**Hand-over note: stereo amplifier for a chain of hi-fi shops**

The chain wants an integrated stereo amplifier, preamplifier and power amplifier in one case, for people with a record player and good loudspeakers at home. It sells in the middle price class: cost matters, but it must not feel cheap. Volume is 20,000 a year.

- **Output:** at least 90 W a channel into 8 ohms, both channels driven, for some minutes. Music at an eighth of full output for hours, in a 35 °C room, with one or both of two pairs of 8 ohm loudspeakers.
- **Sources:** turntable (moving magnet or moving coil), CD player, tuner, two more line sources, two tape decks. Some owners put an equaliser between preamplifier and power amplifier.
- **Plugs:** phono to IEC 60603-14, headphones 6.35 mm, mains 230 V 50 Hz through a CEE 7/7 plug.
- **Use:** source and volume are used daily and must be found by feel. Bass, treble, balance, loudness, and tape and loudspeaker selection are used now and then. The front must stand ten years of fingers.
- **Noise:** nothing to be heard from the case at 1 m.
- **Size:** shelf space 480 wide, 180 high, 440 deep (mm), with knobs and terminals but without cables. One person lifts it: 14 kg at most.
- **Safety:** IEC 62368-1. No ventilation opening wider than 5 mm. An amplifier fault must not burn out the loudspeakers.
- **Transport:** the packing will hold shocks to 10 g.
- **Service:** the shops' own workshops repair it with ordinary screwdrivers and want to reach the solder side of the boards.

We have our own sheet-metal shop, paint line, board assembly and test bay, and regular suppliers for castings, mouldings, extrusions, turned and milled parts, wooden cabinets, glass, rubber, wound parts, plating and printing.

# The design

## What 90 watts asks for

90 W into 8 Ω needs a peak of √(2 × 90 × 8) = 38 V. I design for 105 W, which is 41 V. A transformer with 2 × 39 V gives rails of about 39 × 1.41 = 55 V. I estimate that they sag to 49–52 V with both channels at full output, which leaves at least 8 V for the output stage.

Heat is set by the long duty. At an eighth of 105 W the peak is 14.5 V and 1.8 A. Each channel draws 2 × 55 × 1.8 / π = 63 W and delivers 13 W, so the two channels heat the case with 100 W. Idle current and transformer losses come on top, not yet worked out. That heat must leave without a sound.

The other load case is transport. The transformer weighs 3.9 kg, so 10 g pulls on its fixing with 3.9 × 9.81 × 10 = 383 N.

## Layout: mains left, cartridge right

| Choice | Taken | Alternative | Why it loses |
| --- | --- | --- | --- |
| Cooling | One upright finned sink inside, between slotted floor and lid | Fins outside on both flanks, 23 mm deep at the 480 limit | Enough area, but a surface well over 60 °C under the user's hands |
| | | Small sink with a fan | Heard at 1 m |
| Transformer | Far left | In the middle | The cartridge sockets, at the far right, are 336 mm to the side of its axis; from the middle it would be 191 |
| Frame | Front chassis, back panel, tray and side rail, with a separate floor under the main board | One folded tub | The main board's solder side could be reached only by lifting out board and sink |
| Front | Extruded panel, anodised | Folded and painted sheet | The rib becomes an added piece, and paint wears sooner than an anodised surface |
| Source selection | Light keys that set a latch; the signal is switched beside the sockets | Interlocked mechanical keys | Five stereo signals would run over 300 mm to the front and back |

From the left stand the transformer with the supply board behind it, the sink (66 mm over base and fins) and the main board (207 mm wide). Mains cord, fuse and power switch all lie on the left. The control board lies flat behind the lower row of knobs, and its potentiometers and push switches are soldered straight to it. With the source selector they are nutted to a plate of their own, which three screws hold behind the chassis. Nuts on the chassis itself would ask for a spanner each time the board comes out. The chassis has 16.5 holes round these nuts, so that the shafts can tilt as the board is drawn back, and the shafts are one sheet thickness longer than the others.

## Getting 100 W out in silence

The sink is 200 long and 120 high. Its 18 inner fins are 59 deep: 18 × 2 × 0.059 × 0.120 = 0.25 m², and over 0.3 m² with end fins and base. I estimate 0.52 K/W, so 100 W raises it by 52 K, to 87 °C in a 35 °C room.

Eight output transistors share the load, two pairs a channel. Each passes about 12.5 W through a 0.5 K/W insulating pad, a step of 6 K. A 95 °C thermostat guards the sink.

Two loudspeaker pairs in parallel would double the heat to 200 W and open the thermostat. The speaker selector therefore puts them in series: the same 1.8 A then feeds both, with 2 × (63 − 2 × 13) = 74 W of heat. Two of its four poles serve each channel. One leads the output to pair A or pair B, the other leads A's return to the star point or on into B.

Air for the sink enters through 112 slots in the bottom cover, half of them under the fins, and leaves through the lid. Every slot is 3.8 wide. Two rubber bumpers under the lid end 0.6 above the sink, which props the lid when someone presses on it.

## Carrying 3.9 kg of transformer

The transformer stands on a hat-shaped bracket of 1.21 steel, screwed to the tray. Its screws sit 10 mm inside the bracket's legs. In an upward 10 g shock each side takes 191 N, so 191 × 10 / (116 × 1.21² / 6) = 68 MPa averaged over the width, against about 140 MPa where soft DX51D may yield. Beside the two screws a side the stress is higher and needs its own sum. The tray carries the load to its two feet and to the front and back of the frame.

## A front found by feel

A groove across the panel divides daily controls from the rest. Above it are five keys at 35 pitch and a 54 mm volume knob. Below it, the knobs are 21.5 mm: round for bass, treble and balance, bar-shaped for the three selectors.

Each key stands on two moulded arms, 5 × 1.2 in section and about 15 long. It swings 0.7° to move its switch by 0.3. The arms strain by about 0.6 × 0.0124 / 15 = 0.05 % on average and 0.1 % at the root, little for ABS, so no hinge pin or spring is needed. A hard press near the key's lower edge bends them further; that strain has yet to be calculated.

The knobs have slit hubs, 0.08 tighter than the knurled shafts. The headphone jack's bush is only 9 long and cannot reach the panel from the chassis, so a small bracket brings it forward.

## Pieces and how they are made

| Pieces | Material | Process | What it asks of the shape |
| --- | --- | --- | --- |
| Front chassis, tray, rail, control plate, brackets | Galvanised steel DX51D, 1.21 | Pierced and bent: the chassis on the brake, the rest mainly in progressive dies | One thickness, inside radius of one thickness, drawn collars for threads |
| Bottom cover | The same steel, 0.91 | Pierced, blanked, one edge folded | Webs of 3.2 between slots |
| Top cover, back panel | Steel DC01, 0.91 and 1.21 | Pierced, folded, painted | Screw seats masked, for earthing |
| Front panel | Aluminium 6063-T6 | Extruded, sawn, routed, anodised | One section; window corners of 1.8 |
| Heat sink | Aluminium 6063-T6 | Extruded, sawn, drilled, tapped | Fins taper from 2.4 to 1.9 |
| Side plates, key frame | ABS V0 | Moulded | Draft; pegs for position |
| Knobs, buttons, keys, feet | ABS | Moulded | Cored, thin walls |
| Lamp strip and window | Acrylic | Moulded | Gates on hidden edges |
| Foot pads | Rubber | Die-cut | Flat ring |
| Links | Brass C260, nickel plated | Bent wire | One bend radius |
| Boards | FR4, 1.6 | Etched, populated, soldered | Room round screws |

Extrusions vary in size. The panel's rib is therefore screwed through upright slots in the chassis, and the rear sink bracket has slots with 2.8 of float.

Transformer, semiconductors, potentiometers, switches, sockets, terminals, cord and screws are bought.

## Order of assembly

1. Nut the control board's controls to their plate. Fit this plate, the other controls, jack, key frame and side plates to the front chassis.
2. Add the tray, with its transformer bracket, and the side rail.
3. Build sink, transistors, main board and sink brackets as one unit and lower it in. Add the supply board.
4. Push on the buttons and fit the front panel, whose upper screws go in from inside. Only then fit the transformer.
5. Fit the back panel and links, connect the leads, and push on the knobs.
6. Close the floor and add the feet, then the top cover.

## Check against the brief

| Target | Verdict |
| --- | --- |
| 90 W a channel, 8 Ω | Met by calculation: 105 W for minutes. Its 130 W of heat warms the 1.4 kg sink by 6 K a minute. The 350 VA transformer is not sized for it continuously |
| Hours at an eighth, 35 °C, one pair | To be tested: the estimated 87 °C leaves only 8 K to the thermostat, before idle current and transformer losses. If these use it up, the sink must grow |
| The same with both pairs | Not shown until the same losses are counted: in series they cause 74 W of heat, which raises the sink by 74 × 0.52 = 38 K to 73 °C, 22 K below the thermostat. The price is less full output: each loudspeaker gets at most 41² / (2 × 16) / 2 = 26 W, only twice the 13 W, so loud peaks clip sooner than with one pair. Unlike pairs also alter each other's sound |
| Sources and equaliser | Met in sockets: 10 for five sources, 8 for two tape decks, 4 for pre-out and main-in, joined by links. Moving-coil load open, see below |
| Standard plugs | Met: phono barrels of 8.3 for 3.2 pins, 6.35 jack, CEE 7/7 plug |
| Found by feel | Met in layout; to be tried with users |
| Ten years of fingers | To be tested |
| Silent at 1 m | No fan; transformer hum to be tested |
| 480 × 180 × 440 | Met: 435.2 over the cover screws, 162, 392 |
| 14 kg | Not shown: the pieces add up to about 12 kg, more than the 11 kg rated; capacitors and other board parts that are not drawn come on top and have 2 kg left, to be weighed |
| Openings up to 5 mm | Met: 3.8 |
| Middle price class, 20,000 a year | Open: pieces, tools and labour are not costed |
| IEC 62368-1 | To be tested, with lid temperature and pressure on the lid. The 3.8 × 20 slots exceed its plain limits for fire enclosures, 3 mm either way in the floor and 5 mm in the lid, so they need baffles or another proof |
| Loudspeakers safe in a fault | A relay, not in the model yet, is to disconnect them; it must break about 55 / 6 = 9 A of direct current, as the coil of an 8 Ω loudspeaker has only about 6 Ω, to be tested |
| 10 g transport | Bracket 68 MPa on average in an upward shock, its peak at the screws open; sideways shocks, tray and frame to be tested |
| Solder side, screwdrivers | Met for most of the main board, behind eight screws; the flanges of side rail and back panel hide its right edge and the joints of sockets and power plug, and the sink brackets two strips 17 wide with the front plugs' joints. Missed for the supply, control and key boards, whose solder sides face sheet steel, so that they must be taken out. A screwdriver frees all three, the control board together with its plate; only replacing a control itself asks for a spanner. Openings behind all three boards would weaken the frame, and one would meet a foot: can the workshops accept taking these boards out? |

These weak spots stay open until the chain has answered:

- A difficult 4 Ω load at full output may trip the protection once the board is warm.
- Distortion is an estimated 0.3 % at 20 kHz and full output.
- The moving-coil input is the noisiest, and loads the cartridge with 47 kΩ where many want about 100 Ω; the cartridge switch must bring in that load too.
- One tape deck cannot copy to the other, and the last source is not remembered after switching off.

design.py (build123d, millimetres) builds the pieces and their assembly, and ends with product, the parts list, where each made piece names the folder of its shop programs. Its other words: bodies: what moves as one, the first standing still; joins: how the copies of a body hold; joints: a tree, each at 0 in the pose drawn; holds_by: the pair that keeps a setting, or hand, or load; followers: pushed along until they touch; cables: drawn only; order: each copy with the way it comes from, and how far; show: about six seconds of the product at work; limbs: a latch, tab or flap that bends as part of its piece; yearly: how many are made in a year; spec: the ratings, loads, sizes and flows of such a product. Part 1 of 2:

FILE: design.py
"""Integrated stereo amplifier, 2 x 105 W. Sheet pieces, panel, sink and boards share the case's datum;
knobs, buttons and controls stand on their back face, with z toward the user."""
from math import cos, degrees, radians, tan

from build123d import *


# Case
WIDTH, DEPTH, TOP, LOW = 434, 345, 162, 19
T, SKIN = 1.21, 0.91                        # sheet of the frame and of the covers
DIMPLE_D, DIMPLE_H = 11, 2.5
SIDE = WIDTH / 2 - SKIN - DIMPLE_H          # outer faces of the frame
FRONT, BACK = 20, DEPTH - SKIN              # outer faces of front chassis and back panel
FLOOR = 20                                  # underside of tray and bottom cover
SILL, DECK, HEAD = FLOOR + SKIN, 60, 156    # underside of the frame, top of rail and lugs, top of the chassis
BAY = (46.5, 326.5)                         # floor between the flanges of chassis and back panel
TRAY_X = -76                                # right wall of the tray
TAB, TAB_Z = 14, (34, 56)                   # end tabs of tray and rail
COLLAR_H = {3: 1.15, 4: 1.3}                # drawn and tapped collars, as high as the hole's metal gives
VENT, VENT_PITCH = (20, 3.8), (26, 7)
TOP_VENTS = [(-89, 182.5, 38), (24, 182.5, 38), (137, 221, 27)]     # middle of each field, rows
FOOT_D, FOOT_X, FOOT_Y = 58, 173, (63, 288)
PAD_D, PAD_HOLE, PAD_H = 48, 16, 2

# Front
PANEL_L, PANEL_T, PANEL_BACK, LEDGE_T = 428.6, 2.5, 33, 2
RIB_T, RIB_Z = 4.5, 148                     # the panel's rib, which seats on the chassis, and its screws
GROOVE = [(0, 71.5), (2.5, 70.5), (2.5, 67), (0, 66)]               # y, z
SEAM_X, SEAM_DEPTH = 130.5, 0.6
WINDOW_AT, WINDOW, CORNER_R = (-18, 99), (298.5, 52.5), 1.8     # corners left by the cutter
ROW_Z = 44
POT_X = {"bass": -58, "treble": 4, "balance": 171}
SELECTOR_X = {"speakers": -186, "tape": -107, "source": 53}
BUTTON_X = {"tone": -27, "loudness": 110, "cartridge": 130}
ON_CONTROL_BOARD = [*POT_X, "source", *BUTTON_X]                    # these sit on the control plate, behind the chassis
CONTROL_PLATE, NUT_HOLE = (-71, 33, 182, 55), 16.5                  # x0, z0, x1, z1; the chassis's holes round their nuts
JACK_X, VOLUME_AT, POWER_AT, LAMP_AT = -148, (172, 112), (-187, 100), (-187, 119)
KNOB_D, VOLUME_D, KNOB_HOLE, VOLUME_HOLE, VOLUME_BEVEL, JACK_HOLE = 21.5, 54, 22.5, 55.5, 1, 11.5
BUTTON, POWER_BUTTON, LAMP, BUTTON_GAP = (5, 16), (24, 14), (24, 6), 0.5
KNOB_Y, ROUND_H, BAR_H, VOLUME_H, BUTTON_H = 8, 22, 24, 30, 12      # back face and heights of knobs and buttons
KEY_PITCH, KEY_Z, KEY_H, KEY_Y, KEY_BACK, KEY_STROKE = 35, 106.25, 18.6, 7, 3.5, 0.3
KEY_X = [-28.5 + KEY_PITCH * i for i in range(5)]
ARM, ARM_X, HINGE_Z = (5, 1.2), 14, 82                              # each key's two hinge arms and their root
KEY_FOOT, KEY_PEG_X, KEY_PEG_Z, BOSS_HOLE = (33, 6, 2.2), 8, 79, 2.3    # its foot, between frame and board
POCKET = (294.4, 19.5)                                              # recess for keys and trim
TRIM_L = POCKET[0] - 5 * KEY_PITCH - 1
STRIP, STRIP_Z, PROUD = (293.8, 6.8, 1.5), 119.6, 0.5               # lamp strip; the key frame stands proud
WALL, DRAFT, EAR_T, LAMP_FLANGE = 1.6, 0.5, 2, 1.2                  # mouldings
PLAY, RIB_R, CRUSH, KNOB_GRIP, LEAD_IN = 0.1, 0.5, 0.11, 0.08, 4    # sockets for shafts and stems, and their ribs
PILOT_D, PILOT_DX = 3, 7                                            # pegs that set side plates and key frame in the chassis

# Bought controls: 6 mm split shafts with a knurl of 18 teeth, bushes M8 x 0.75, square stems
SHAFT_D, TEETH, KNURL_DEPTH, KNURL_L, SPLIT = 6, 18, 0.3, 10, 1
BUSH_D, BUSH_L, PEG_X, STEM, KEY_SWITCH_H = 8, 7, -7.5, 2.8, 7.3
JACK_D, JACK_BUSH, JACK_BODY, JACK_Y = 10, 9, 18, 8.7       # the bush's mouth stands 0.3 before the panel
STROKE, LATCHED, POT_TURN, DETENT = 3, 2, 300, 30

# Inside
SINK_X, SINK_Y, SINK_Z, SINK_L, SINK_BASE = -8, 205, (30, 150), 200, 7
FINS, FIN_PITCH, FIN_H, FIN_ROOT, FIN_TIP, END_FIN = 18, 10, 59, 2.4, 1.9, 4.5
SINK_FLOAT = 2.8                            # slots behind the sink take up its extruded width
CHANNEL_Y, OUTPUT_DY, OUTPUT_Z, BIAS_Z, INSULATOR_T = (SINK_Y - 50, SINK_Y + 50), (40, 20), 91, 88, 0.2
OUTPUT_LEAD_X, LEAD_PITCH, BIAS_LEAD_X, BIAS_PITCH = -4, 5.45, -5.5, 2.28   # TO-3P and TO-126 leads
OUTPUT_T, BIAS_T, THERMOSTAT_TAB, THERMOSTAT_Z, WASHER_T = 4.8, 2.7, 1.3, 136, 0.5
BUMPER, BUMPER_AT = (14, 10.5), [(-32.5, SINK_Y + dy) for dy in (-40, 40)]  # the sink props a pressed top cover
BRACKET_Y = (SINK_Y - 110, SINK_Y + 110)
TRAFO_AT, TRAFO_Z, TRAFO_D, TRAFO_H, TRAFO_PITCH = (-145, 158), 33, 108, 97, 96
PCB, MAIN_POST, SUPPLY_POST, CONTROL_POST, M3_POST_D, M4_POST_D = 1.6, 8, 12, 9, 4.2, 7.1
MAIN_Z, SUPPLY_Z, CONTROL_Z, KEY_BOARD_Y = DECK + MAIN_POST, FLOOR + SUPPLY_POST, ROW_Z - 12.5 - PCB, 11.5
MAIN_BOARD, SUPPLY_BOARD = (-7, 88, 200, 341), (-207, 224, -83, 338)        # x0, y0, x1, y1
CONTROL_BOARD, KEY_BOARD = (-68, 22.5, 192, 84), (-163, 76, 127, 122.4)
MAIN_HOLES = [(x, y) for y in BRACKET_Y for x in (45, 120, 188)]
SUPPLY_HOLES = [(x, y) for y in (237, 320) for x in (-201, -89)]
CONTROL_HOLES = [(x, 78) for x in (-40, 30, 151)]
KEY_HOLES = [(x, 90) for x in (KEY_X[2], KEY_X[0], KEY_X[4], -150)]
# hole diameter, the holes that are slots, and their float along x and y
MAIN_FIT, KEY_FIT = (4.3, MAIN_HOLES[3:], (0, SINK_FLOAT)), (3.2, KEY_HOLES[1:], (1.2, 0))
MAIN_PLUGS = {"power": (14, 330), "speakers": (88, SINK_Y), "phones": (116, SINK_Y), "tape": (68, 96),
              "control": (152, 96), "keys": (97, 96), "ground": (172, 316), "thermostat": (108, 180)}
SUPPLY_PLUGS = {"secondary": (-145, 250), "rails": (-145, 231), "return": (-100, 254)}
CONTROL_PLUGS = {"main": (130, 78), "volume": (170, 78)}
KEY_PLUGS = {"main": (-62, 84), "lamp": (-132, 84)}
PLAIN_BEND, SCREENED_BEND = 4, 6            # radius of a lead's bends, in its diameters

# Back: phono sockets to IEC 60603-14 (barrel 8.3, pin 3.2)
SOCKET_PITCH, SOCKET_Z, SOCKET_SCREW_Z, BARREL_D, PIN_D = 14, (80, 94), 105, 8.3, 3.2
CONTACT = (PIN_D + 0.5, PIN_D - 0.04)                                       # room in the centre contact: along the row, and between its leaves
SOCKET_BLOCKS = [(191, 1), (166, 2), (42, 2), (127, 3), (81, 3)]            # x, columns
LINK_X, LINK_L, LINK_R = SOCKET_BLOCKS[2][0], 16, 4
POSTS_AT, POST_PITCH = (-120, 108), 24
GLAND_AT, FUSE_AT, EARTH_AT, GROUND_AT = (-192, 130), (-192, 100), (-165, 138), (191, 125)
FUSE_FLATS = 11

BASE = (Align.CENTER, Align.CENTER, Align.MIN)
HANG = (Align.CENTER, Align.CENTER, Align.MAX)
UP, DOWN, FORE, AFT, LEFT, RIGHT = (0, 0, 1), (0, 0, -1), (0, -1, 0), (0, 1, 0), (-1, 0, 0), (1, 0, 0)


def seat(x, y, z, way):
    """Where a screw passes from one piece into the next; its head lies toward way."""
    return Plane((x, y, z), z_dir=way).location


def facing(x, z, y):
    """A place on the front, z toward the user."""
    return Location((x, y, z), (90, 0, 0))


def rear(x, z, y=BACK - T):
    """A place on the back panel, z outward."""
    return Location((x, y, z), (90, 180, 0))


TAB_X = (8.5 - SIDE, TRAY_X - 8.5, SIDE - 8.5)
FRAME_SEATS = [seat(x, y, sum(TAB_Z) / 2, way) for y, way in ((FRONT + T, FORE), (BACK - T, AFT)) for x in TAB_X]
PANEL_SEATS = [seat(x, 28.5, SILL, DOWN) for x in (-140, 0, 140)]
RIB_SEATS = [seat(x, FRONT, RIB_Z, AFT) for x in (40, -140, 140)]
JACK_SEATS = [seat(JACK_X + dx, FRONT, ROW_Z, FORE) for dx in (-18.5, 18.5)]
CONTROL_SEATS = [seat(x, FRONT + T, ROW_Z, FORE) for x in (-42.5, 28.5, 150.5)]
PLATE_SEATS = [seat(x, FRONT, z, FORE) for x in (-205, 205) for z in (29.5, 84, 136)]
EAR_SEATS = [seat(WINDOW_AT[0] + dx, FRONT, WINDOW_AT[1] + dz, FORE)
             for dx, dz in ((-125, 31.5), (125, 31.5), (0, 31.5), (-70, -31.5), (70, -31.5))]
# A round hole and a slot take the two pegs of left plate, right plate and key frame
PILOTS = [[(at.position.X + s * PILOT_DX, at.position.Z) for at in seats]
          for s, seats in ((1, PLATE_SEATS[:3:2]), (-1, PLATE_SEATS[3::2]), (1, EAR_SEATS[2::-2]))]
SWITCH_SEATS = [seat(POWER_AT[0] + dx, FRONT + T, POWER_AT[1], FORE) for dx in (-10, 10)]
BOTTOM_SEATS = [seat(x, y, SILL, DOWN) for x, y in ((-50, 40), (110, 40), (-50, 335), (110, 335), (204, 130), (204, 230))]
FOOT_SEATS = [seat(x, y, FLOOR, DOWN) for x in (-FOOT_X, FOOT_X) for y in FOOT_Y]
COVER_SEATS = [seat(s * SIDE, y, z, (s, 0, 0)) for s in (-1, 1) for y, z in ((52, 49), (310, 49), (52, 135))]
LIP_SEATS = [seat(x, BACK, 152, AFT) for x in (-140, 140)]
BRACKET_SEATS = [seat(x, y, DECK, UP) for y in BRACKET_Y for x in (TRAY_X + 8, SIDE - 8.5)]
SINK_SEATS = [seat(x, SINK_Y + s * SINK_L / 2, z, (0, s, 0)) for s in (-1, 1) for x, z in ((SINK_X - SINK_BASE / 2, 53), (-57, 36))]
TRAFO_SEATS = [seat(TRAFO_AT[0] + i * TRAFO_PITCH / 2, TRAFO_AT[1] + j * TRAFO_PITCH / 2, TRAFO_Z, UP) for i in (-1, 1) for j in (-1, 1)]
HAT_SEATS = [seat(TRAFO_AT[0] + i * TRAFO_PITCH / 2, TRAFO_AT[1] + j * 67, FLOOR + T, DOWN) for i in (-1, 1) for j in (-1, 1)]
SOCKET_SEATS = [rear(x, SOCKET_SCREW_Z) for x, _ in SOCKET_BLOCKS]
POST_SEATS = [rear(POSTS_AT[0] + dx, POSTS_AT[1]) for dx in (-POST_PITCH, POST_PITCH)]
NPN_Y = [y + s * d for y, s in zip(CHANNEL_Y, (-1, 1)) for d in OUTPUT_DY]
PNP_Y = [y - s * d for y, s in zip(CHANNEL_Y, (-1, 1)) for d in OUTPUT_DY]
DEVICE_SEATS = [Plane((SINK_X, y, z), AFT, RIGHT).location for ys, z in ((NPN_Y + PNP_Y, OUTPUT_Z), (CHANNEL_Y, BIAS_Z)) for y in ys]
THERMOSTAT_SEAT = Plane((SINK_X, SINK_Y, THERMOSTAT_Z), AFT, RIGHT).location
ROTARY_AT = {**{name: (x, ROW_Z) for name, x in (POT_X | SELECTOR_X).items()}, "volume": VOLUME_AT}
PUSH_AT = {**{name: (x, ROW_Z) for name, x in BUTTON_X.items()}, "power": POWER_AT}


# Features that several pieces share

def bent(plane, points, width, t=T):
    """A strip folded along the middle line through points, with an inside radius of one thickness."""
    with BuildPart() as strip:
        with BuildSketch(plane):
            with BuildLine():
                FilletPolyline(*points, radius=1.5 * t)
            trace(line_width=t)
        extrude(amount=width)
    return strip.part


def holes(seats, d):
    with Locations(*seats):
        Cylinder(d / 2, 6, mode=Mode.SUBTRACT)


def slots(plane, points, length, d, angle=0):
    with BuildPart() as slot:
        with BuildSketch(plane), Locations(*points):
            SlotOverall(length, d, rotation=angle)
        extrude(amount=3, both=True)
    add(slot.part, mode=Mode.SUBTRACT)


def collars(seats, d=3):
    with Locations(*seats):
        Cylinder((d + T) / 2, T + COLLAR_H[d], align=HANG)
        Cylinder(d / 2, T + COLLAR_H[d], align=HANG, mode=Mode.SUBTRACT)


def vents(plane, fields, columns=4):
    with BuildPart() as slot:
        with BuildSketch():
            SlotOverall(*VENT)
        extrude(amount=2, both=True)
    with Locations(*[plane.location * Pos(x, y) * at for x, y, rows in fields
                     for at in GridLocations(*VENT_PITCH, columns, rows).local_locations]):
        add(slot.part, mode=Mode.SUBTRACT)


def block(size, z0, z1, at=(0, 0), r=0.5, draft=DRAFT):
    """A drafted block with round corners, of that size at z0."""
    with BuildPart() as part:
        with BuildSketch(Plane.XY.offset(z0)), Locations(at):
            Rectangle(*size)
        extrude(amount=z1 - z0, taper=draft)
        fillet([edge for edge in part.edges() if abs(edge.tangent_at().Z) > 0.5], r)
    return part.part


def taper(d, z0, z1, draft=1, mode=Mode.ADD):
    """A drafted round, of that diameter at z0."""
    with Locations((0, 0, z0)):
        Cone(d / 2, d / 2 - (z1 - z0) * draft / 57, z1 - z0, align=BASE, mode=mode)


def knurled(d, length):
    """A length of the controls' straight knurl."""
    with BuildPart() as part:
        with BuildSketch():
            Polygon(*[Vector(d / 2 - KNURL_DEPTH * (i % 2), 0).rotate(Axis.Z, 180 * i / TEETH) for i in range(2 * TEETH)], align=None)
        extrude(amount=length)
    return part.part


# Sheet steel

def make_top_cover():
    x, z = (WIDTH - SKIN) / 2, TOP - SKIN / 2
    with BuildPart() as cover:
        add(bent(Plane.XZ.offset(-FRONT - 0.3), [(-x, FLOOR), (-x, z), (x, z), (x, FLOOR)], FRONT + 0.3 - DEPTH + 2 * SKIN, SKIN))
        add(bent(Plane.YZ.offset(-214), [(300, z), (BACK + SKIN / 2, z), (BACK + SKIN / 2, 146)], 428, SKIN))   # rear lip
        vents(Plane.XY.offset(TOP), TOP_VENTS)
        with Locations(*COVER_SEATS):
            Cone(DIMPLE_D / 2, DIMPLE_D / 2 + DIMPLE_H, DIMPLE_H, align=BASE)
            with Locations((0, 0, SKIN)):
                Cone(DIMPLE_D / 2, DIMPLE_D / 2 + DIMPLE_H, DIMPLE_H, align=BASE, mode=Mode.SUBTRACT)
        holes(COVER_SEATS, 5)
        holes(LIP_SEATS, 4)
    return cover.part


def make_bottom_cover():
    x, z = TRAY_X + 0.5 + SKIN / 2, FLOOR + SKIN / 2
    with BuildPart() as cover:
        with Locations((TRAY_X + 3, PANEL_BACK + 0.5, FLOOR)):
            Box(SIDE - TRAY_X - 3, BACK - PANEL_BACK - 0.5, SKIN, align=Align.MIN)
        add(bent(Plane.XZ.offset(-BAY[1] + 1), [(x, FLOOR + 9), (x, z), (0, z)], BAY[1] - BAY[0] - 2, SKIN))
        vents(Plane.XY.offset(FLOOR), [(-18, SINK_Y, 28)])
        holes(BOTTOM_SEATS, 4)
        holes(FOOT_SEATS[2:], 5)
    return cover.part


def make_front_chassis():
    x, y, face = SIDE - T / 2, FRONT + T / 2, Plane(facing(0, 0, FRONT))
    with BuildPart() as chassis:
        add(bent(Plane.YZ.offset(-211), [(BAY[0] - 0.5, SILL + T / 2), (y, SILL + T / 2), (y, HEAD - T / 2), (35, HEAD - T / 2)], 422))
        add(bent(Plane.XY.offset(66), [(-x, 62), (-x, y), (x, y), (x, 62)], 84))
        with BuildSketch(Plane.XY.offset(SILL)), Locations((CONTROL_HOLES[0][0] - 9, PANEL_BACK)):      # shelf under the control board
            RectangleRounded(CONTROL_HOLES[2][0] - CONTROL_HOLES[0][0] + 18, CONTROL_HOLES[0][1] + 8 - PANEL_BACK, 3, align=Align.MIN)
        extrude(amount=T)
        holes([seat(*at, SILL, UP) for at in CONTROL_HOLES], M3_POST_D)
        collars(PANEL_SEATS + PLATE_SEATS + EAR_SEATS + JACK_SEATS + BOTTOM_SEATS[:2])
        collars(COVER_SEATS[2::3], 4)
        holes(FRAME_SEATS[:3] + SWITCH_SEATS + CONTROL_SEATS, 3.6)
        holes([facing(*at, FRONT) for at in (*ROTARY_AT.values(), *PUSH_AT.values(), LAMP_AT)], BUSH_D + 0.2)
        holes([facing(x + PEG_X, z, FRONT) for name, (x, z) in ROTARY_AT.items() if name not in ON_CONTROL_BOARD], 2.2)
        holes([facing(*(ROTARY_AT | PUSH_AT)[name], FRONT) for name in ON_CONTROL_BOARD], NUT_HOLE)
        holes([facing(*first, FRONT) for first, _ in PILOTS], PILOT_D + 2 * PLAY)
        for (_, second), angle in zip(PILOTS, (90, 90, 0)):
            slots(face, [second], PILOT_D + 1.2, PILOT_D + 2 * PLAY, angle)
        for at, d in zip(RIB_SEATS, (3.2, 3.8, 3.8)):       # the narrow one sets the panel sideways
            slots(face, [(at.position.X, RIB_Z)], 5, d, 90)
        with BuildSketch(face):
            with Locations(*KEY_PLUGS.values()):
                RectangleRounded(28, 14, 3)
            with Locations((JACK_X, ROW_Z)):
                RectangleRounded(JACK_BODY + 3, JACK_BODY + 3, 1.5)
        extrude(amount=-T, mode=Mode.SUBTRACT)
    return chassis.part


def make_back_panel():
    y, top = BACK - T / 2, TOP - SKIN - T / 2
    with BuildPart() as panel:
        add(bent(Plane.YZ.offset(-215.5), [(BAY[1] + 0.5, SILL + T / 2), (y, SILL + T / 2), (y, top), (332, top)], 431))
        collars(LIP_SEATS + BOTTOM_SEATS[2:4])
        holes(FRAME_SEATS[3:] + SOCKET_SEATS + POST_SEATS, 3.6)
        holes([rear(x + SOCKET_PITCH * (i - (n - 1) / 2), z) for x, n in SOCKET_BLOCKS for i in range(n) for z in SOCKET_Z], 10.5)
        holes([rear(*POSTS_AT) * at for at in GridLocations(POST_PITCH, POST_PITCH, 4, 2).local_locations], 14)
        holes([rear(*GLAND_AT)], 12.3)
        with BuildSketch(Plane(rear(*FUSE_AT))):
            Circle(12.3 / 2)
            Rectangle(FUSE_FLATS + 0.3, 13, mode=Mode.INTERSECT)
        extrude(amount=T, mode=Mode.SUBTRACT)
        holes([rear(*EARTH_AT), rear(*GROUND_AT)], 4.5)
        vents(Plane.XZ.offset(-BACK), [(-30, 100, 10)], 2)
    return panel.part


def tabbed_wall(x, inward):
    """The upright of tray or rail, with a tab at each end."""
    x, tip, y0, y1 = x + inward * T / 2, x + inward * TAB, FRONT + 1.5 * T, BACK - 1.5 * T
    return bent(Plane.XY.offset(TAB_Z[0]), [(tip, y0), (x, y0), (x, y1), (tip, y1)], TAB_Z[1] - TAB_Z[0])


def make_tray():
    x0, x1, z = T / 2 - SIDE, TRAY_X - T / 2, FLOOR + T / 2
    with BuildPart() as tray:
        add(bent(Plane.XZ.offset(-BAY[1]), [(x0, TAB_Z[1]), (x0, z), (x1, z), (x1, TAB_Z[1])], BAY[1] - BAY[0]))
        add([tabbed_wall(-SIDE, 1), tabbed_wall(TRAY_X, -1)])
        for y in BRACKET_Y:
            add(bent(Plane.XZ.offset(-y - 7), [(x1, TAB_Z[0]), (x1, DECK - T / 2), (TRAY_X + TAB, DECK - T / 2)], 14))
        collars(FRAME_SEATS[:2] + FRAME_SEATS[3:5] + BRACKET_SEATS[::2])
        collars(FOOT_SEATS[:2] + COVER_SEATS[:2], 4)
        holes(HAT_SEATS, 4.5)
        holes([seat(x, y, FLOOR, UP) for x, y in SUPPLY_HOLES], M3_POST_D)
        vents(Plane.XY.offset(FLOOR), [(-120, 158, 12), (-120, 275, 9)], 2)
    return tray.part


def make_side_rail():
    x, z0, z1 = SIDE - T / 2, SILL + T / 2, DECK - T / 2
    with BuildPart() as rail:
        add(bent(Plane.XZ.offset(-BAY[1]), [(FOOT_X - 10, z0), (x, z0), (x, z1), (SIDE - TAB, z1)], BAY[1] - BAY[0]))
        add(tabbed_wall(SIDE, -1))
        collars(FRAME_SEATS[2::3] + BRACKET_SEATS[1::2] + BOTTOM_SEATS[4:])
        collars([at * Pos(0, 0, -SKIN) for at in FOOT_SEATS[2:]] + COVER_SEATS[3:5], 4)
    return rail.part


def make_transformer_bracket():
    (x, y), low, high = TRAFO_AT, FLOOR + 1.5 * T, TRAFO_Z - T / 2
    hat = [(-73, low), (-58, low), (-58, high), (58, high), (58, low), (73, low)]
    with BuildPart() as bracket:
        add(bent(Plane.YZ.offset(x - 58), [(y + dy, z) for dy, z in hat], 116))
        collars(TRAFO_SEATS + HAT_SEATS, 4)
    return bracket.part

def make_jack_bracket():
    near, far = JACK_Y - T / 2, FRONT - T / 2
    hat = [(-23.5, far), (-12, far), (-12, near), (12, near), (12, far), (23.5, far)]
    with BuildPart() as bracket:
        add(bent(Plane.XY.offset(ROW_Z - 10), [(JACK_X + dx, y) for dx, y in hat], 20))
        holes(JACK_SEATS, 3.4)
        holes([facing(JACK_X, ROW_Z, JACK_Y)], JACK_D + 0.2)
    return bracket.part


def make_control_plate():
    x0, z0, x1, z1 = CONTROL_PLATE
    with BuildPart() as plate:
        with BuildSketch(Plane(facing(0, 0, FRONT + T))), Locations(((x0 + x1) / 2, (z0 + z1) / 2)):
            RectangleRounded(x1 - x0, z1 - z0, 3)
        extrude(amount=-T)
        collars(CONTROL_SEATS)
        holes([facing(*(ROTARY_AT | PUSH_AT)[name], FRONT + T) for name in ON_CONTROL_BOARD], BUSH_D + 0.2)
        holes([facing(ROTARY_AT[name][0] + PEG_X, ROW_Z, FRONT + T) for name in ON_CONTROL_BOARD if name in ROTARY_AT], 2.2)
    return plate.part


def make_front_bracket():
    y, web = BRACKET_Y[0], SINK_Y - (SINK_L + T) / 2
    with BuildPart() as bracket:
        with BuildSketch(Plane.XY.offset(DECK)), Locations(((TRAY_X + SIDE) / 2, y)):
            RectangleRounded(SIDE - TRAY_X - 4, 14, 1.5)
        extrude(amount=T)
        add(bent(Plane.YZ.offset(TRAY_X + 4), [(y, DECK + T / 2), (web, DECK + T / 2), (web, 31)], SIDE - TAB - TRAY_X - 7))
        holes(BRACKET_SEATS[:2], 3.8)
        holes(SINK_SEATS[:2], 3.4)
        holes([seat(*at, DECK, UP) for at in MAIN_HOLES[:3]], M4_POST_D)
    return bracket.part


def make_rear_bracket():
    with BuildPart() as bracket:
        add(make_front_bracket().mirror(Plane.XZ.offset(-SINK_Y)))
        slots(Plane.XY.offset(DECK), [(at.position.X, at.position.Y) for at in BRACKET_SEATS[2:]], 3.8 + SINK_FLOAT, 3.8, 90)
    return bracket.part

# Aluminium extrusions

def panel_section():
    """The front panel's profile in y and z."""
    ledge, under, rib = TOP - SKIN, TOP - LEDGE_T, FRONT - RIB_T
    with BuildSketch() as section:
        Polygon((0.6, LOW), (PANEL_BACK, LOW), (PANEL_BACK, SILL), (PANEL_T + 1, SILL), (PANEL_T, SILL + 1),
                (PANEL_T, 64), (4.5, 66), (4.5, 71), (PANEL_T, 73),
                (PANEL_T, under - 1), (PANEL_T + 1, under), (rib - 1, under), (rib, under - 1), (rib, RIB_Z - 4), (FRONT, RIB_Z - 4),
                (FRONT, ledge - LEDGE_T), (PANEL_BACK, ledge - LEDGE_T), (PANEL_BACK, ledge), (FRONT, ledge), (FRONT, TOP),
                (1, TOP), (0, TOP - 1), *GROOVE, (0, LOW + 0.6), align=None)
    return section.sketch


def opening(size):
    return size[0] + 2 * BUTTON_GAP, size[1] + 2 * BUTTON_GAP


def make_front_panel():
    with BuildPart() as panel:
        with BuildSketch(Plane.YZ):
            add(panel_section())
        extrude(amount=PANEL_L / 2, both=True)
        with BuildSketch(Plane.XZ):
            with Locations(WINDOW_AT):
                RectangleRounded(*WINDOW, CORNER_R)
            with Locations(*[(x, ROW_Z) for x in (POT_X | SELECTOR_X).values()]):
                Circle(KNOB_HOLE / 2)
            with Locations((JACK_X, ROW_Z)):
                Circle(JACK_HOLE / 2)
            with Locations(*[(x, ROW_Z) for x in BUTTON_X.values()]):
                RectangleRounded(*opening(BUTTON), CORNER_R)
            with Locations(POWER_AT):
                RectangleRounded(*opening(POWER_BUTTON), CORNER_R)
            with Locations(LAMP_AT):
                RectangleRounded(*LAMP, CORNER_R)
        extrude(amount=-PANEL_T, mode=Mode.SUBTRACT)
        with Locations(facing(*VOLUME_AT, 0)):
            CounterSinkHole(VOLUME_HOLE / 2, VOLUME_HOLE / 2 + VOLUME_BEVEL, PANEL_T, 90)
        with BuildSketch(Plane.XY.offset(WINDOW_AT[1])), Locations((SEAM_X, 0)):
            RegularPolygon(SEAM_DEPTH, 4)
        extrude(amount=TOP, mode=Mode.SUBTRACT)
        holes(PANEL_SEATS, 4)
        with Locations(*RIB_SEATS):
            Cylinder(1.5, RIB_T, align=HANG, mode=Mode.SUBTRACT)
    return panel.part


def sink_section():
    """The heat sink's profile in x and y."""
    root = SINK_X - SINK_BASE
    with BuildSketch() as section:
        with Locations((SINK_X - SINK_BASE / 2, SINK_Y)):
            Rectangle(SINK_BASE, SINK_L)
        with Locations((root, SINK_Y)), GridLocations(0, FIN_PITCH, 1, FINS):
            Polygon((0, FIN_ROOT / 2), (-FIN_H, FIN_TIP / 2), (-FIN_H, -FIN_TIP / 2), (0, -FIN_ROOT / 2), align=None)
        with Locations((root - FIN_H / 2, SINK_Y)), GridLocations(0, SINK_L - END_FIN, 1, 2):
            Rectangle(FIN_H, END_FIN)
    return section.sketch


def make_heat_sink():
    with BuildPart() as sink:
        with BuildSketch(Plane.XY.offset(SINK_Z[0])):
            add(sink_section())
        extrude(amount=SINK_Z[1] - SINK_Z[0])
        with Locations(*DEVICE_SEATS, THERMOSTAT_SEAT, *SINK_SEATS):
            Cylinder(1.5, SINK_BASE + 1, align=HANG, mode=Mode.SUBTRACT)
    return sink.part


# Mouldings

def stem_socket(stem, length, start):
    """A square socket with four ribs from start inward, which the stem flattens as it goes in."""
    Box(stem + PLAY, stem + PLAY, length, align=BASE, mode=Mode.SUBTRACT)
    with Locations((0, 0, start)), PolarLocations(stem / 2 + RIB_R - CRUSH, 4):
        Cone(RIB_R - 0.2, RIB_R, 1, align=BASE)
        with Locations((0, 0, 1)):
            Cylinder(RIB_R, length - start - 1, align=BASE)


def ears(seats, pilots, reach):
    """Flat lugs on the chassis, each from its screw or peg toward the piece that it holds."""
    screws = [(at.position.X, at.position.Z) for at in seats]
    with BuildPart() as lugs:
        with BuildSketch():
            for x, z in screws + pilots:
                dx, dz = reach(x, z)
                with Locations((x + dx / 2, z + dz / 2)):
                    RectangleRounded(abs(dx) + 10, abs(dz) + 10, 1)
            with Locations(*screws):
                Circle(1.9, mode=Mode.SUBTRACT)
        extrude(amount=EAR_T)
        with Locations(*pilots):
            Cylinder(PILOT_D / 2, 2, align=HANG)
        chamfer(lugs.edges().group_by(Axis.Z)[0], 0.5)
    return lugs.part


def make_right_plate():
    with BuildPart() as plate:
        add(block((2.2, TOP - LOW), 0, FRONT, (WIDTH / 2 - 1.1, (TOP + LOW) / 2)))
        with BuildSketch(Plane.YZ):
            Polygon(*[(z, FRONT - y) for y, z in GROOVE], align=None)
            Polygon((TOP, FRONT - 1.2), (TOP, FRONT), (TOP - 1.2, FRONT), align=None)
        extrude(amount=WIDTH, mode=Mode.SUBTRACT)
        add(ears(PLATE_SEATS[3:], PILOTS[1], lambda x, z: (6.2, 0)))
    return plate.part


def make_left_plate():
    return mirror(make_right_plate(), Plane.YZ)


def make_key_frame():
    (x, z), (w, h) = WINDOW_AT, (size - 2 * BUTTON_GAP for size in WINDOW)
    face, floor, inner = FRONT + PROUD, FRONT - KEY_Y, w - 2 * WALL
    low, high = z - h / 2 + WALL, z + h / 2 - WALL
    below, above = KEY_Z - POCKET[1] / 2 - WALL, KEY_Z + POCKET[1] / 2 + WALL
    with BuildPart() as frame:
        add(block((w, h), 0, face, WINDOW_AT, CORNER_R))
        chamfer(frame.faces().sort_by(Axis.Z)[-1].edges(), 0.4)
        add(ears(EAR_SEATS, PILOTS[2], lambda _, v: (0, 1.5 if v < z else -1.5)))
        add(block((inner, high - low), 0, floor - WALL, WINDOW_AT), mode=Mode.SUBTRACT)
        add(block((inner - 0.6, below - low - 0.3), floor - WALL, face - WALL, (x, (below + low + 0.3) / 2)), mode=Mode.SUBTRACT)
        add(block((inner - 0.6, high - above - 0.3), floor - WALL, face - STRIP[2] - WALL, (x, (high + above - 0.3) / 2)), mode=Mode.SUBTRACT)
        add(block(POCKET, face, floor, (x, KEY_Z)), mode=Mode.SUBTRACT)
        add(block((POCKET[0], STRIP[1] + 0.6), face, face - STRIP[2], (x, STRIP_Z - 0.1)), mode=Mode.SUBTRACT)
        add(block((5 * KEY_PITCH + 0.4, POCKET[1]), face, floor - WALL, (KEY_X[2], KEY_Z)), mode=Mode.SUBTRACT)
        with Locations(*[(u, STRIP_Z + 0.4, face - STRIP[2]) for u in KEY_X]):
            Box(8, 2.4, WALL, align=HANG, mode=Mode.SUBTRACT)
        with Locations(*[(*at, FRONT - KEY_BOARD_Y) for at in KEY_HOLES]):      # bosses for the board
            taper(5.8, 0, KEY_BOARD_Y + PROUD - WALL, -1)
            taper(BOSS_HOLE, 0, KEY_BOARD_Y + PROUD - WALL, mode=Mode.SUBTRACT)
        y = KEY_BOARD_Y - KEY_FOOT[2]
        # A round and a slotted boss for each key
        for d, draft, mode in ((BOSS_HOLE + 2, -1, Mode.ADD), (BOSS_HOLE, 1, Mode.SUBTRACT)):
            with BuildSketch(Plane.XY.offset(FRONT - y)):
                with Locations(*[(u - KEY_PEG_X, KEY_PEG_Z) for u in KEY_X]):
                    Circle(d / 2)
                with Locations(*[(u + KEY_PEG_X, KEY_PEG_Z) for u in KEY_X]):
                    SlotOverall(d + 0.6, d)
            extrude(amount=y + PROUD - WALL, taper=draft, mode=mode)
    return frame.part


def wedge(length, back=0):
    """The hollow, sloping bar that keys and trim share."""
    half = KEY_H / 2
    with BuildPart() as bar:
        for inset, mode in ((0, Mode.ADD), (1.3, Mode.SUBTRACT)):
            with BuildPart(mode=mode):
                with BuildSketch(Plane.YZ):
                    Polygon((-half, -back), (half, -back), (half, 4.5 - inset), (3 - half, 8.5 - inset), (-half, 7 - inset), align=None)
                extrude(amount=length, both=True)
                add(block((length - 2 * inset, KEY_H - 2 * inset), -back, 9, draft=1), mode=Mode.INTERSECT)
    return bar.part


def make_input_key():
    """It swings on two thin arms, and a rib presses its switch."""
    root, board, top = HINGE_Z - KEY_Z, KEY_Y - KEY_BOARD_Y, ARM[1] - KEY_BACK
    with BuildPart() as key:
        add(wedge(KEY_PITCH - 0.6, KEY_BACK))
        add(block((4, 0.9), board + KEY_SWITCH_H, 6, r=0.3, draft=-1))
        with BuildSketch(Plane.XY.offset(-KEY_BACK)), Locations((-ARM_X, root), (ARM_X, root)):
            Rectangle(ARM[0], 0.5 - KEY_H / 2 - root, align=(Align.CENTER, Align.MIN))
        extrude(amount=ARM[1])
        with Locations((0, root, board)):
            Box(*KEY_FOOT, align=(Align.CENTER, Align.MAX, Align.MIN))
        with Locations((0, KEY_PEG_Z - KEY_Z, top)), GridLocations(2 * KEY_PEG_X, 0, 2, 1):
            taper(BOSS_HOLE + 0.08, 0, 3.5)
        chamfer(key.edges(Select.LAST).group_by(Axis.Z)[-1], 0.3)
    return key.part


def make_key_trim():
    return wedge(TRIM_L)


def make_lamp_strip():
    return block(STRIP[:2], 0, STRIP[2])


def make_lamp_window():
    with BuildPart() as window:
        add(block((LAMP[0] + 4, LAMP[1] + 4), -LAMP_FLANGE, 0, r=1.5))      # flange and lamp socket
        add(block((LAMP[0] - 0.3, LAMP[1] - 0.3), 0, PANEL_T, r=CORNER_R))
        with Locations((0, 0, -LAMP_FLANGE - 4.5)):
            taper(5.6, 0, 4.5, -1)
            Cylinder(1.55, 4.5, align=BASE, mode=Mode.SUBTRACT)
    return window.part


def knob(d, height, draft, edge, ribs=0):
    """A hollow knob with a toothed hub, slit across the shaft's split so that both give."""
    with BuildPart() as part:
        taper(d, 0, height, draft)
        fillet(part.faces().sort_by(Axis.Z)[-1].edges(), edge)
        taper(d - 2 * WALL, 0, height - 2, draft, Mode.SUBTRACT)
        taper(8.6, 0, height - 2, -1)
        if ribs:
            with PolarLocations(0, ribs, 30):
                add(block((d / 2 - 6.6, 1.1), height - 2, height - 12, (d / 4 + 0.5, 0), 0.3))
        taper(SHAFT_D + 2 * PLAY, 0, LEAD_IN, mode=Mode.SUBTRACT)
        with Locations((0, 0, LEAD_IN)):
            add(knurled(SHAFT_D - KNOB_GRIP, KNURL_L - LEAD_IN), mode=Mode.SUBTRACT)
        add(block((12, 1.5), 0, KNURL_L, r=0.3), mode=Mode.SUBTRACT)
        if height > 14:
            taper(4.6, KNURL_L, height - 2, mode=Mode.SUBTRACT)
    return part.part


def pointed(part, radius, length):
    """Adds the index line at twelve o'clock."""
    with BuildPart() as marked:
        add(part)
        with Locations((0, radius, part.bounding_box().max.Z)):
            Box(0.9, 2 * length, 0.8, mode=Mode.SUBTRACT)
    return marked.part


def make_volume_knob():
    return pointed(knob(VOLUME_D, VOLUME_H, 4, 1, ribs=6), VOLUME_D / 2, 10)


def make_round_knob():
    return pointed(knob(KNOB_D, ROUND_H, 2, 0.6), KNOB_D / 2, 5)


def make_bar_knob():
    hub = KNURL_L + 2.5
    with BuildPart() as part:
        add(knob(KNOB_D, hub, 1, 0.6))
        with BuildPart():
            add(block((6.4, KNOB_D), hub - 1, BAR_H, draft=1))
            taper(KNOB_D - 0.4, hub - 1, BAR_H, 2, Mode.INTERSECT)
        add(block((3.2, 3.8), KNURL_L, BAR_H - WALL), mode=Mode.SUBTRACT)     # coring
        for y in (-6.6, 6.6):
            add(block((3.2, 3.4), hub - 2, BAR_H - WALL, (0, y)), mode=Mode.SUBTRACT)
    return part.part


def button(size):
    """A push button, cored on both sides of its square socket."""
    long, short = max(size), min(size)
    pocket = ((long - STEM) / 2 - 2.4, short - 2.4)
    with BuildPart() as part:
        add(block((long, short), 0, BUTTON_H, r=1))
        chamfer(part.faces().sort_by(Axis.Z)[-1].edges(), 0.5)
        for s in (-1, 1):
            add(block(pocket, 0, BUTTON_H - WALL, (s * (long + STEM) / 4, 0)), mode=Mode.SUBTRACT)
        if short > 10:
            for s in (-1, 1):
                add(block((STEM, (short - STEM) / 2 - 2.4), 0, BUTTON_H - WALL, (0, s * (short + STEM) / 4)), mode=Mode.SUBTRACT)
        stem_socket(STEM, 6.5, 3.2)
        add(block((STEM - 0.4, STEM - 0.4), 6.5, BUTTON_H - WALL), mode=Mode.SUBTRACT)
    return part.part


def make_power_button():
    return button(POWER_BUTTON)


def make_small_button():
    return button(BUTTON)


def make_foot():
    height = FLOOR - PAD_H
    with BuildPart() as foot:
        taper(FOOT_D, 0, height, 1)
        chamfer(foot.faces().sort_by(Axis.Z)[-1].edges(), 0.8)
        taper(FOOT_D - 4, 0, height - 2, 1, Mode.SUBTRACT)          # ribs and screw well
        taper(14, 0, height - 2, -1)
        with PolarLocations(0, 6):
            add(block((FOOT_D / 2 - 7, 1.4), height - 2, 0, (FOOT_D / 4 + 2.2, 0), 0.3))
        taper(10, 2.5, height, -1, Mode.SUBTRACT)
        Cylinder(2.25, 2.5, align=BASE, mode=Mode.SUBTRACT)
    return foot.part


def make_foot_pad():
    with BuildPart() as pad:
        with BuildSketch():
            Circle(PAD_D / 2)
            Circle(PAD_HOLE / 2, mode=Mode.SUBTRACT)
        extrude(amount=PAD_H)
    return pad.part


def make_link():
    x = SOCKET_PITCH / 2
    with BuildPart() as link:
        with BuildLine(Plane.XZ):
            FilletPolyline((-x, 0), (-x, LINK_L), (x, LINK_L), (x, 0), radius=LINK_R)
        with BuildSketch(), Locations((-x, 0)):
            Circle(PIN_D / 2)
        sweep()
    return link.part


# Circuit boards

def board(corners, screws, d=3.2, slotted=(), play=(0, 0)):
    x0, y0, x1, y1 = corners
    with BuildPart() as part:
        with BuildSketch():
            with Locations(((x0 + x1) / 2, (y0 + y1) / 2)):
                Rectangle(x1 - x0, y1 - y0)
            with Locations(*screws):
                Circle(d / 2, mode=Mode.SUBTRACT)
        extrude(amount=PCB)
        if slotted:
            slots(Plane.XY, slotted, d + max(play), d, 90 if play[1] else 0)
    return part.part


def make_main_board():
    with BuildPart() as part:
        add(board(MAIN_BOARD, MAIN_HOLES, *MAIN_FIT))
        with Locations(*[(OUTPUT_LEAD_X, y) for y in NPN_Y + PNP_Y]), GridLocations(0, LEAD_PITCH, 1, 3):
            Hole(0.75)
        with Locations(*[(BIAS_LEAD_X, y) for y in CHANNEL_Y]), GridLocations(0, BIAS_PITCH, 1, 3):
            Hole(0.5)
    return part.part


def make_supply_board():
    return board(SUPPLY_BOARD, SUPPLY_HOLES)


def make_control_board():
    return board(CONTROL_BOARD, CONTROL_HOLES)


def make_key_board():
    return board(KEY_BOARD, KEY_HOLES, *KEY_FIT)


# Bought parts, by their outsides

def turned(*steps, bore=0):
    """Rounds on one axis, each (diameter, from, to)."""
    with BuildPart() as part:
        for d, z0, z1 in steps:
            with Locations((0, 0, z0)):
                Cylinder(d / 2, z1 - z0, align=BASE)
        if bore:
            Hole(bore / 2)
    return part.part


def make_screw(d, length, head_d, head_h):
    with BuildPart() as screw:
        add(turned((d, -length, 0), (head_d, 0, head_h)))
        fillet(screw.faces().sort_by(Axis.Z)[-1].edges(), head_h / 2)
        with Locations((0, 0, head_h)), PolarLocations(0, 2, angular_range=180):
            Box(d, d / 4, head_h / 2, align=HANG, mode=Mode.SUBTRACT)
    return screw.part


def make_nut(d, across, height):
    with BuildPart() as nut:
        with BuildSketch():
            RegularPolygon(across / 2, 6, major_radius=False)
            Circle(d / 2, mode=Mode.SUBTRACT)
        extrude(amount=height)
    return nut.part


def make_control(d, depth):
    """Case, bush, locating peg and terminals of a potentiometer or rotary switch."""
    with BuildPart() as case:
        add(turned((d, -depth, 0), (BUSH_D, 0, BUSH_L)))
        with Locations((PEG_X, 0)):
            Cylinder(1, T - 0.2, align=BASE)
        with Locations((0, -9.5, -depth / 2 - 1)):
            Box(15, 6, depth - 2)
        Cylinder(SHAFT_D / 2 + 0.03, BUSH_L, align=BASE, mode=Mode.SUBTRACT)
    return case.part


def make_shaft(extra=0):
    shoulder = FRONT + T + extra - KNOB_Y
    with BuildPart() as shaft:
        Cylinder(SHAFT_D / 2, shoulder, align=BASE)
        with Locations((0, 0, shoulder)):
            add(knurled(SHAFT_D, KNURL_L))
            Box(SPLIT, SHAFT_D, KNURL_L, align=BASE, mode=Mode.SUBTRACT)
    return shaft.part


def make_push_switch(mains=False):
    with BuildPart() as case:
        if mains:
            Box(28, 14, 3, align=HANG)
            Box(14, 16, 34, align=HANG)
            with GridLocations(20, 0, 2, 1):
                Hole(1.5)
        else:
            with Locations((0, -3.75)):
                Box(10, 17.5, 18, align=HANG)
            Cylinder(BUSH_D / 2, BUSH_L, align=BASE)
        Box(4.6, 4.6, 2 * (4 + STROKE), mode=Mode.SUBTRACT)
    return case.part


def make_plunger(extra=0):
    shoulder = FRONT + T + extra - KNOB_Y
    with BuildPart() as plunger:
        with Locations((0, 0, shoulder)):
            Box(4.5, 4.5, shoulder + 4, align=HANG)
            Box(STEM, STEM, 6, align=BASE)
    return plunger.part


def make_key_switch():
    with BuildPart() as case:
        Box(12, 12, 3.5, align=BASE)
        with Locations((0, 0, 2 - KEY_STROKE)):
            Cylinder(3.55, 3, align=BASE, mode=Mode.SUBTRACT)
    return case.part

def make_jack():            # takes the 6.35 mm plug of IEC 60603-11
    with BuildPart() as jack:
        Box(JACK_BODY, JACK_BODY, 26, align=HANG)
        Cylinder(JACK_D / 2, JACK_BUSH, align=BASE)
        with Locations((0, 0, JACK_BUSH - 32)):
            Cylinder(3.2, 40, align=BASE, mode=Mode.SUBTRACT)
    return jack.part


def make_transistor(z, width, below, above, thick, lead_x, pitch, lead):
    """Stands on its back, about its screw hole at height z; the leads are clipped 1 under the main board."""
    with BuildPart() as device:
        with Locations((0, (above - below) / 2)):
            Box(width, above + below, thick, align=BASE)
        Hole(1.6)
        with Locations((0, -below, lead_x - SINK_X - INSULATOR_T)), GridLocations(pitch, 0, 3, 1):
            for w, length in ((2 * lead, 2.5), (lead, z - below - MAIN_Z + 1)):
                Box(w, length, 0.6, align=(Align.CENTER, Align.MAX, Align.CENTER))
    return device.part


def make_thermostat():      # TO-220 case, about its screw hole
    with BuildPart() as case:
        with Locations((0, -5)):
            Box(10, 15.6, THERMOSTAT_TAB, align=BASE)
        Hole(1.8)
        with Locations((0, -8.3)):
            Box(10, 9, 4.5, align=BASE)
        with Locations((0, -16.4, 2.6)), GridLocations(5, 0, 2, 1):
            Box(1, 7.2, 0.5)
    return case.part


def make_insulator():
    with BuildPart() as sheet:
        with Locations((0, -5)):
            Box(19, 24, INSULATOR_T, align=BASE)
        Hole(1.6)
    return sheet.part


def make_transformer():
    with BuildPart() as can:
        with BuildSketch():
            RectangleRounded(TRAFO_PITCH + 16, TRAFO_PITCH + 16, 8)
            with GridLocations(TRAFO_PITCH, TRAFO_PITCH, 2, 2):
                Circle(2.5, mode=Mode.SUBTRACT)
        extrude(amount=2)
        Cylinder(TRAFO_D / 2, TRAFO_H, align=BASE)
        fillet(can.faces().sort_by(Axis.Z)[-1].edges(), 6)
    return can.part


def make_sockets(columns):
    """About its fixing screw; the block stands on the main board."""
    drop = SOCKET_SCREW_Z - MAIN_Z - PCB
    with BuildPart() as sockets:
        with Locations((0, (5 - drop) / 2)):
            Box(columns * SOCKET_PITCH, drop + 5, 13, align=HANG)
        Hole(1.15, 10)
        with Locations((0, sum(SOCKET_Z) / 2 - SOCKET_SCREW_Z)):
            places = GridLocations(SOCKET_PITCH, SOCKET_PITCH, columns, 2).locations
        with Locations(*places):
            Cylinder(BARREL_D / 2, 10, align=BASE)
        with BuildSketch(), Locations(*places):     # two sprung leaves pinch the pin from above and below, and leave it play along the row
            SlotOverall(*CONTACT)
        extrude(amount=10, mode=Mode.SUBTRACT)
    return sockets.part


def make_speaker_posts():
    with BuildPart() as posts:
        Box(4 * POST_PITCH, 2 * POST_PITCH - 4, 10, align=HANG)
        with GridLocations(2 * POST_PITCH, 0, 2, 1):
            Hole(1.15, 9)
        with GridLocations(POST_PITCH, POST_PITCH, 4, 2):
            add(turned((3, -16, -10), (13, 0, 7), (7, 7, 11), (12.5, 11, 27)))
    return posts.part

def make_fuse_holder():
    with BuildPart() as holder:
        add(turned((3, -34, -28), (10, -28, -10), (12, -10, 0)))
        Box(FUSE_FLATS, 12, 34, align=HANG, mode=Mode.INTERSECT)
        add(turned((15, 0, 3), (12, 3, 9)))
    return holder.part


def make_earth_tag():
    with BuildPart() as tag:
        Cylinder(4.5, 0.8, align=BASE)
        with Locations((0, -7)):
            Box(4, 10, 0.8, align=BASE)
        Hole(2.15)
    return tag.part


def make_plug():            # CEE 7/7, pins 4.8 at 19; without its earth contacts
    with BuildPart() as plug:
        add(turned((36, 0, 18), (24, 18, 38), (11, 38, 52)))
        with GridLocations(19, 0, 2, 1):
            Cylinder(2.4, 19, align=HANG)
    return plug.part


def on(seats, grip, part):
    return [at * Pos(0, 0, grip) * part for at in seats]


def behind(*names):
    return [facing(*(ROTARY_AT | PUSH_AT)[name], FRONT + (2 * T if name in ON_CONTROL_BOARD else T)) for name in names]


def before(*names):
    return [facing(*(ROTARY_AT | PUSH_AT)[name], KNOB_Y) for name in names]


if __name__ == "__main__":
    m3, m4, washer = make_screw(3, 6, 5.6, 2.4), make_screw(4, 8, 8, 3.1), turned((7, 0, WASHER_T), bore=3.2)
    tapping, shaft, plunger = make_screw(2.9, 9.5, 5.5, 2.4), make_shaft(), make_plunger()
    long_shaft, long_plunger = make_shaft(T), make_plunger(T)
    output = make_transistor(OUTPUT_Z, 15.6, 15, 5, OUTPUT_T, OUTPUT_LEAD_X, LEAD_PITCH, 1.2)
    key_switches = [facing(x, KEY_Z, KEY_BOARD_Y) for x in KEY_X]
    studs = [facing(*at, BACK - T) * Rot(0, 0, -90) for at in (EARTH_AT, GROUND_AT)]
    assembly = Compound(children=[
        Location() * make_front_chassis(),  # Front chassis-1
        Location() * make_tray(),  # Tray-1
        Location() * make_side_rail(),  # Side rail-1
        Location() * make_back_panel(),  # Back panel-1
        Location() * make_transformer_bracket(),  # Transformer bracket-1
        Location() * make_jack_bracket(),  # Jack bracket-1
        Location() * make_control_plate(),  # Control plate-1
        Location() * make_front_bracket(),  # Front bracket-1
        Location() * make_rear_bracket(),  # Rear bracket-1
        Location() * make_heat_sink(),  # Heat sink-1
        Location() * make_bottom_cover(),  # Bottom cover-1
        Location() * make_top_cover(),  # Top cover-1
        Location() * make_front_panel(),  # Front panel-1
        facing(0, 0, FRONT) * make_left_plate(),  # Left plate-1
        facing(0, 0, FRONT) * make_right_plate(),  # Right plate-1
        facing(0, 0, FRONT) * make_key_frame(),  # Key frame-1
        facing(KEY_X[0] - (KEY_PITCH + TRIM_L + 0.6) / 2, KEY_Z, KEY_Y) * make_key_trim(),  # Key trim-1
        *on([facing(x, KEY_Z, KEY_Y) for x in KEY_X], 0, make_input_key()),  # Input key
        facing(WINDOW_AT[0], STRIP_Z, STRIP[2] - PROUD) * make_lamp_strip(),  # Lamp strip-1
        facing(*LAMP_AT, PANEL_T) * make_lamp_window(),  # Lamp window-1
        *on(before("volume"), 0, make_volume_knob()),  # Volume knob
        *on(before(*POT_X), 0, make_round_knob()),  # Round knob
        *on(before(*SELECTOR_X), 0, make_bar_knob()),  # Bar knob
        *on(before("power"), 0, make_power_button()),  # Power button
        *on([at * Rot(0, 0, 90) for at in before(*BUTTON_X)], 0, make_small_button()),  # Small button
        *on(FOOT_SEATS, 0, make_foot()),  # Foot
        *on(FOOT_SEATS, FLOOR - PAD_H, make_foot_pad()),  # Foot pad
        *on([rear(LINK_X, z) for z in SOCKET_Z], 1, make_link()),  # Link
        Location((0, 0, MAIN_Z)) * make_main_board(),  # Main board-1
        Location((0, 0, SUPPLY_Z)) * make_supply_board(),  # Supply board-1
        Location((0, 0, CONTROL_Z)) * make_control_board(),  # Control board-1
        facing(0, 0, KEY_BOARD_Y + PCB) * make_key_board(),  # Key board-1
        Location((*TRAFO_AT, TRAFO_Z)) * make_transformer(),  # Transformer-1
        *on(DEVICE_SEATS, 0, make_insulator()),  # Insulator
        *on(DEVICE_SEATS[:4], INSULATOR_T, output),  # NPN transistor
        *on(DEVICE_SEATS[4:8], INSULATOR_T, output),  # PNP transistor
        *on(DEVICE_SEATS[8:], INSULATOR_T, make_transistor(BIAS_Z, 7.8, 7, 4, BIAS_T, BIAS_LEAD_X, BIAS_PITCH, 0.7)),  # Bias transistor
        THERMOSTAT_SEAT * make_thermostat(),  # Thermostat-1
        *on([seat(*at, TOP - SKIN, DOWN) for at in BUMPER_AT], 0, turned((BUMPER[0], 0, BUMPER[1]))),  # Bumper
        *on(behind("volume"), 0, make_control(27, 22)),  # Volume pot
        *on(behind("volume"), 0, shaft),  # Volume shaft
        *on(behind("bass", "treble"), 0, make_control(18, 14)),  # Pot
        *on(behind("bass", "treble"), 0, long_shaft),  # Pot shaft
        *on(behind("balance"), 0, make_control(18, 14)),  # Balance pot
        *on(behind("balance"), 0, long_shaft),  # Balance shaft
        *on(behind("speakers"), 0, make_control(24, 26)),  # Speaker selector
        *on(behind("speakers"), 0, shaft),  # Speaker selector shaft
        *on(behind("tape"), 0, make_control(22, 16)),  # Selector
        *on(behind("tape"), 0, shaft),  # Selector shaft
        *on(behind("source"), 0, make_control(22, 16)),  # Source selector
        *on(behind("source"), 0, long_shaft),  # Source selector shaft
        *on(behind("power"), 0, make_push_switch(mains=True)),  # Power switch
        *on(behind("power"), 0, plunger),  # Power plunger
        *on(behind(*BUTTON_X), 0, make_push_switch()),  # Push switch
        *on(behind(*BUTTON_X), 0, long_plunger),  # Push plunger
        *on(key_switches, 0, make_key_switch()),  # Key switch
        *on(key_switches, 0, turned((7, 2, KEY_SWITCH_H))),  # Key plunger
        facing(JACK_X, ROW_Z, JACK_Y) * make_jack(),  # Headphone jack-1
        facing(*LAMP_AT, PANEL_T + LAMP_FLANGE + 5.5) * turned((1, -4, 0), (3.8, 0, 1), (3, 1, 5.2)),  # Power lamp-1
        *on(SOCKET_SEATS[:1], 0, make_sockets(1)),  # Phono sockets
        *on(SOCKET_SEATS[1:3], 0, make_sockets(2)),  # Four sockets
        *on(SOCKET_SEATS[3:], 0, make_sockets(3)),  # Six sockets
        rear(*POSTS_AT) * make_speaker_posts(),  # Speaker posts-1
        rear(*GROUND_AT, BACK) * turned((4, -8, 0), (9, 0, 3), (4, 3, 5), (10, 5, 14)),  # Ground post-1
        rear(*GLAND_AT, BACK) * turned((12, -8, 0), (17, 0, 3.5), (12, 3.5, 5.5), (16.7, 5.5, 22), bore=6.5),  # Cord gland-1
        rear(*FUSE_AT, BACK) * make_fuse_holder(),  # Fuse holder-1
        *on([facing(*at, BACK - T) for at in (GLAND_AT, FUSE_AT)], 0, make_nut(12, 18, 6)),  # Back nut
        *on(studs, 0, make_earth_tag()),  # Earth tag
        *on(studs, 0.8, make_nut(4, 7, 3.2)),  # Earth nut
        rear(*EARTH_AT, BACK) * m4,  # Earth screw-1
        Location((-60, DEPTH + 30, 18), (0, -90, 0)) * Rot(0, 0, 90) * make_plug(),  # Mains plug-1
        *on(behind("volume", "speakers", "tape", *ON_CONTROL_BOARD), T, make_nut(8, 13, 4)),  # Control nut
        facing(JACK_X, ROW_Z, JACK_Y - T) * make_nut(JACK_D, 14, 2.5),  # Jack nut-1
        *on([Pos(*at, DECK) for at in MAIN_HOLES], 0, turned((M4_POST_D, 0, MAIN_POST), bore=4)),  # Main standoff
        *on([Pos(*at, FLOOR) for at in SUPPLY_HOLES], 0, turned((M3_POST_D, 0, SUPPLY_POST), bore=3)),  # Supply standoff
        *on([Pos(*at, SILL) for at in CONTROL_HOLES], 0, turned((M3_POST_D, 0, CONTROL_POST), bore=3)),  # Control standoff
        *on([Pos(*at, MAIN_Z) for at in MAIN_HOLES], PCB, m4),  # Main board screw
        *on([Pos(*at, SUPPLY_Z) for at in SUPPLY_HOLES], PCB, m3),  # Supply board screw
        *on([Pos(*at, CONTROL_Z) for at in CONTROL_HOLES], PCB, m3),  # Control board screw
        *on([rear(*at, KEY_BOARD_Y) for at in KEY_HOLES], PCB, tapping),  # Key board screw
        *on(DEVICE_SEATS[:8], INSULATOR_T + OUTPUT_T, washer),  # Transistor washer
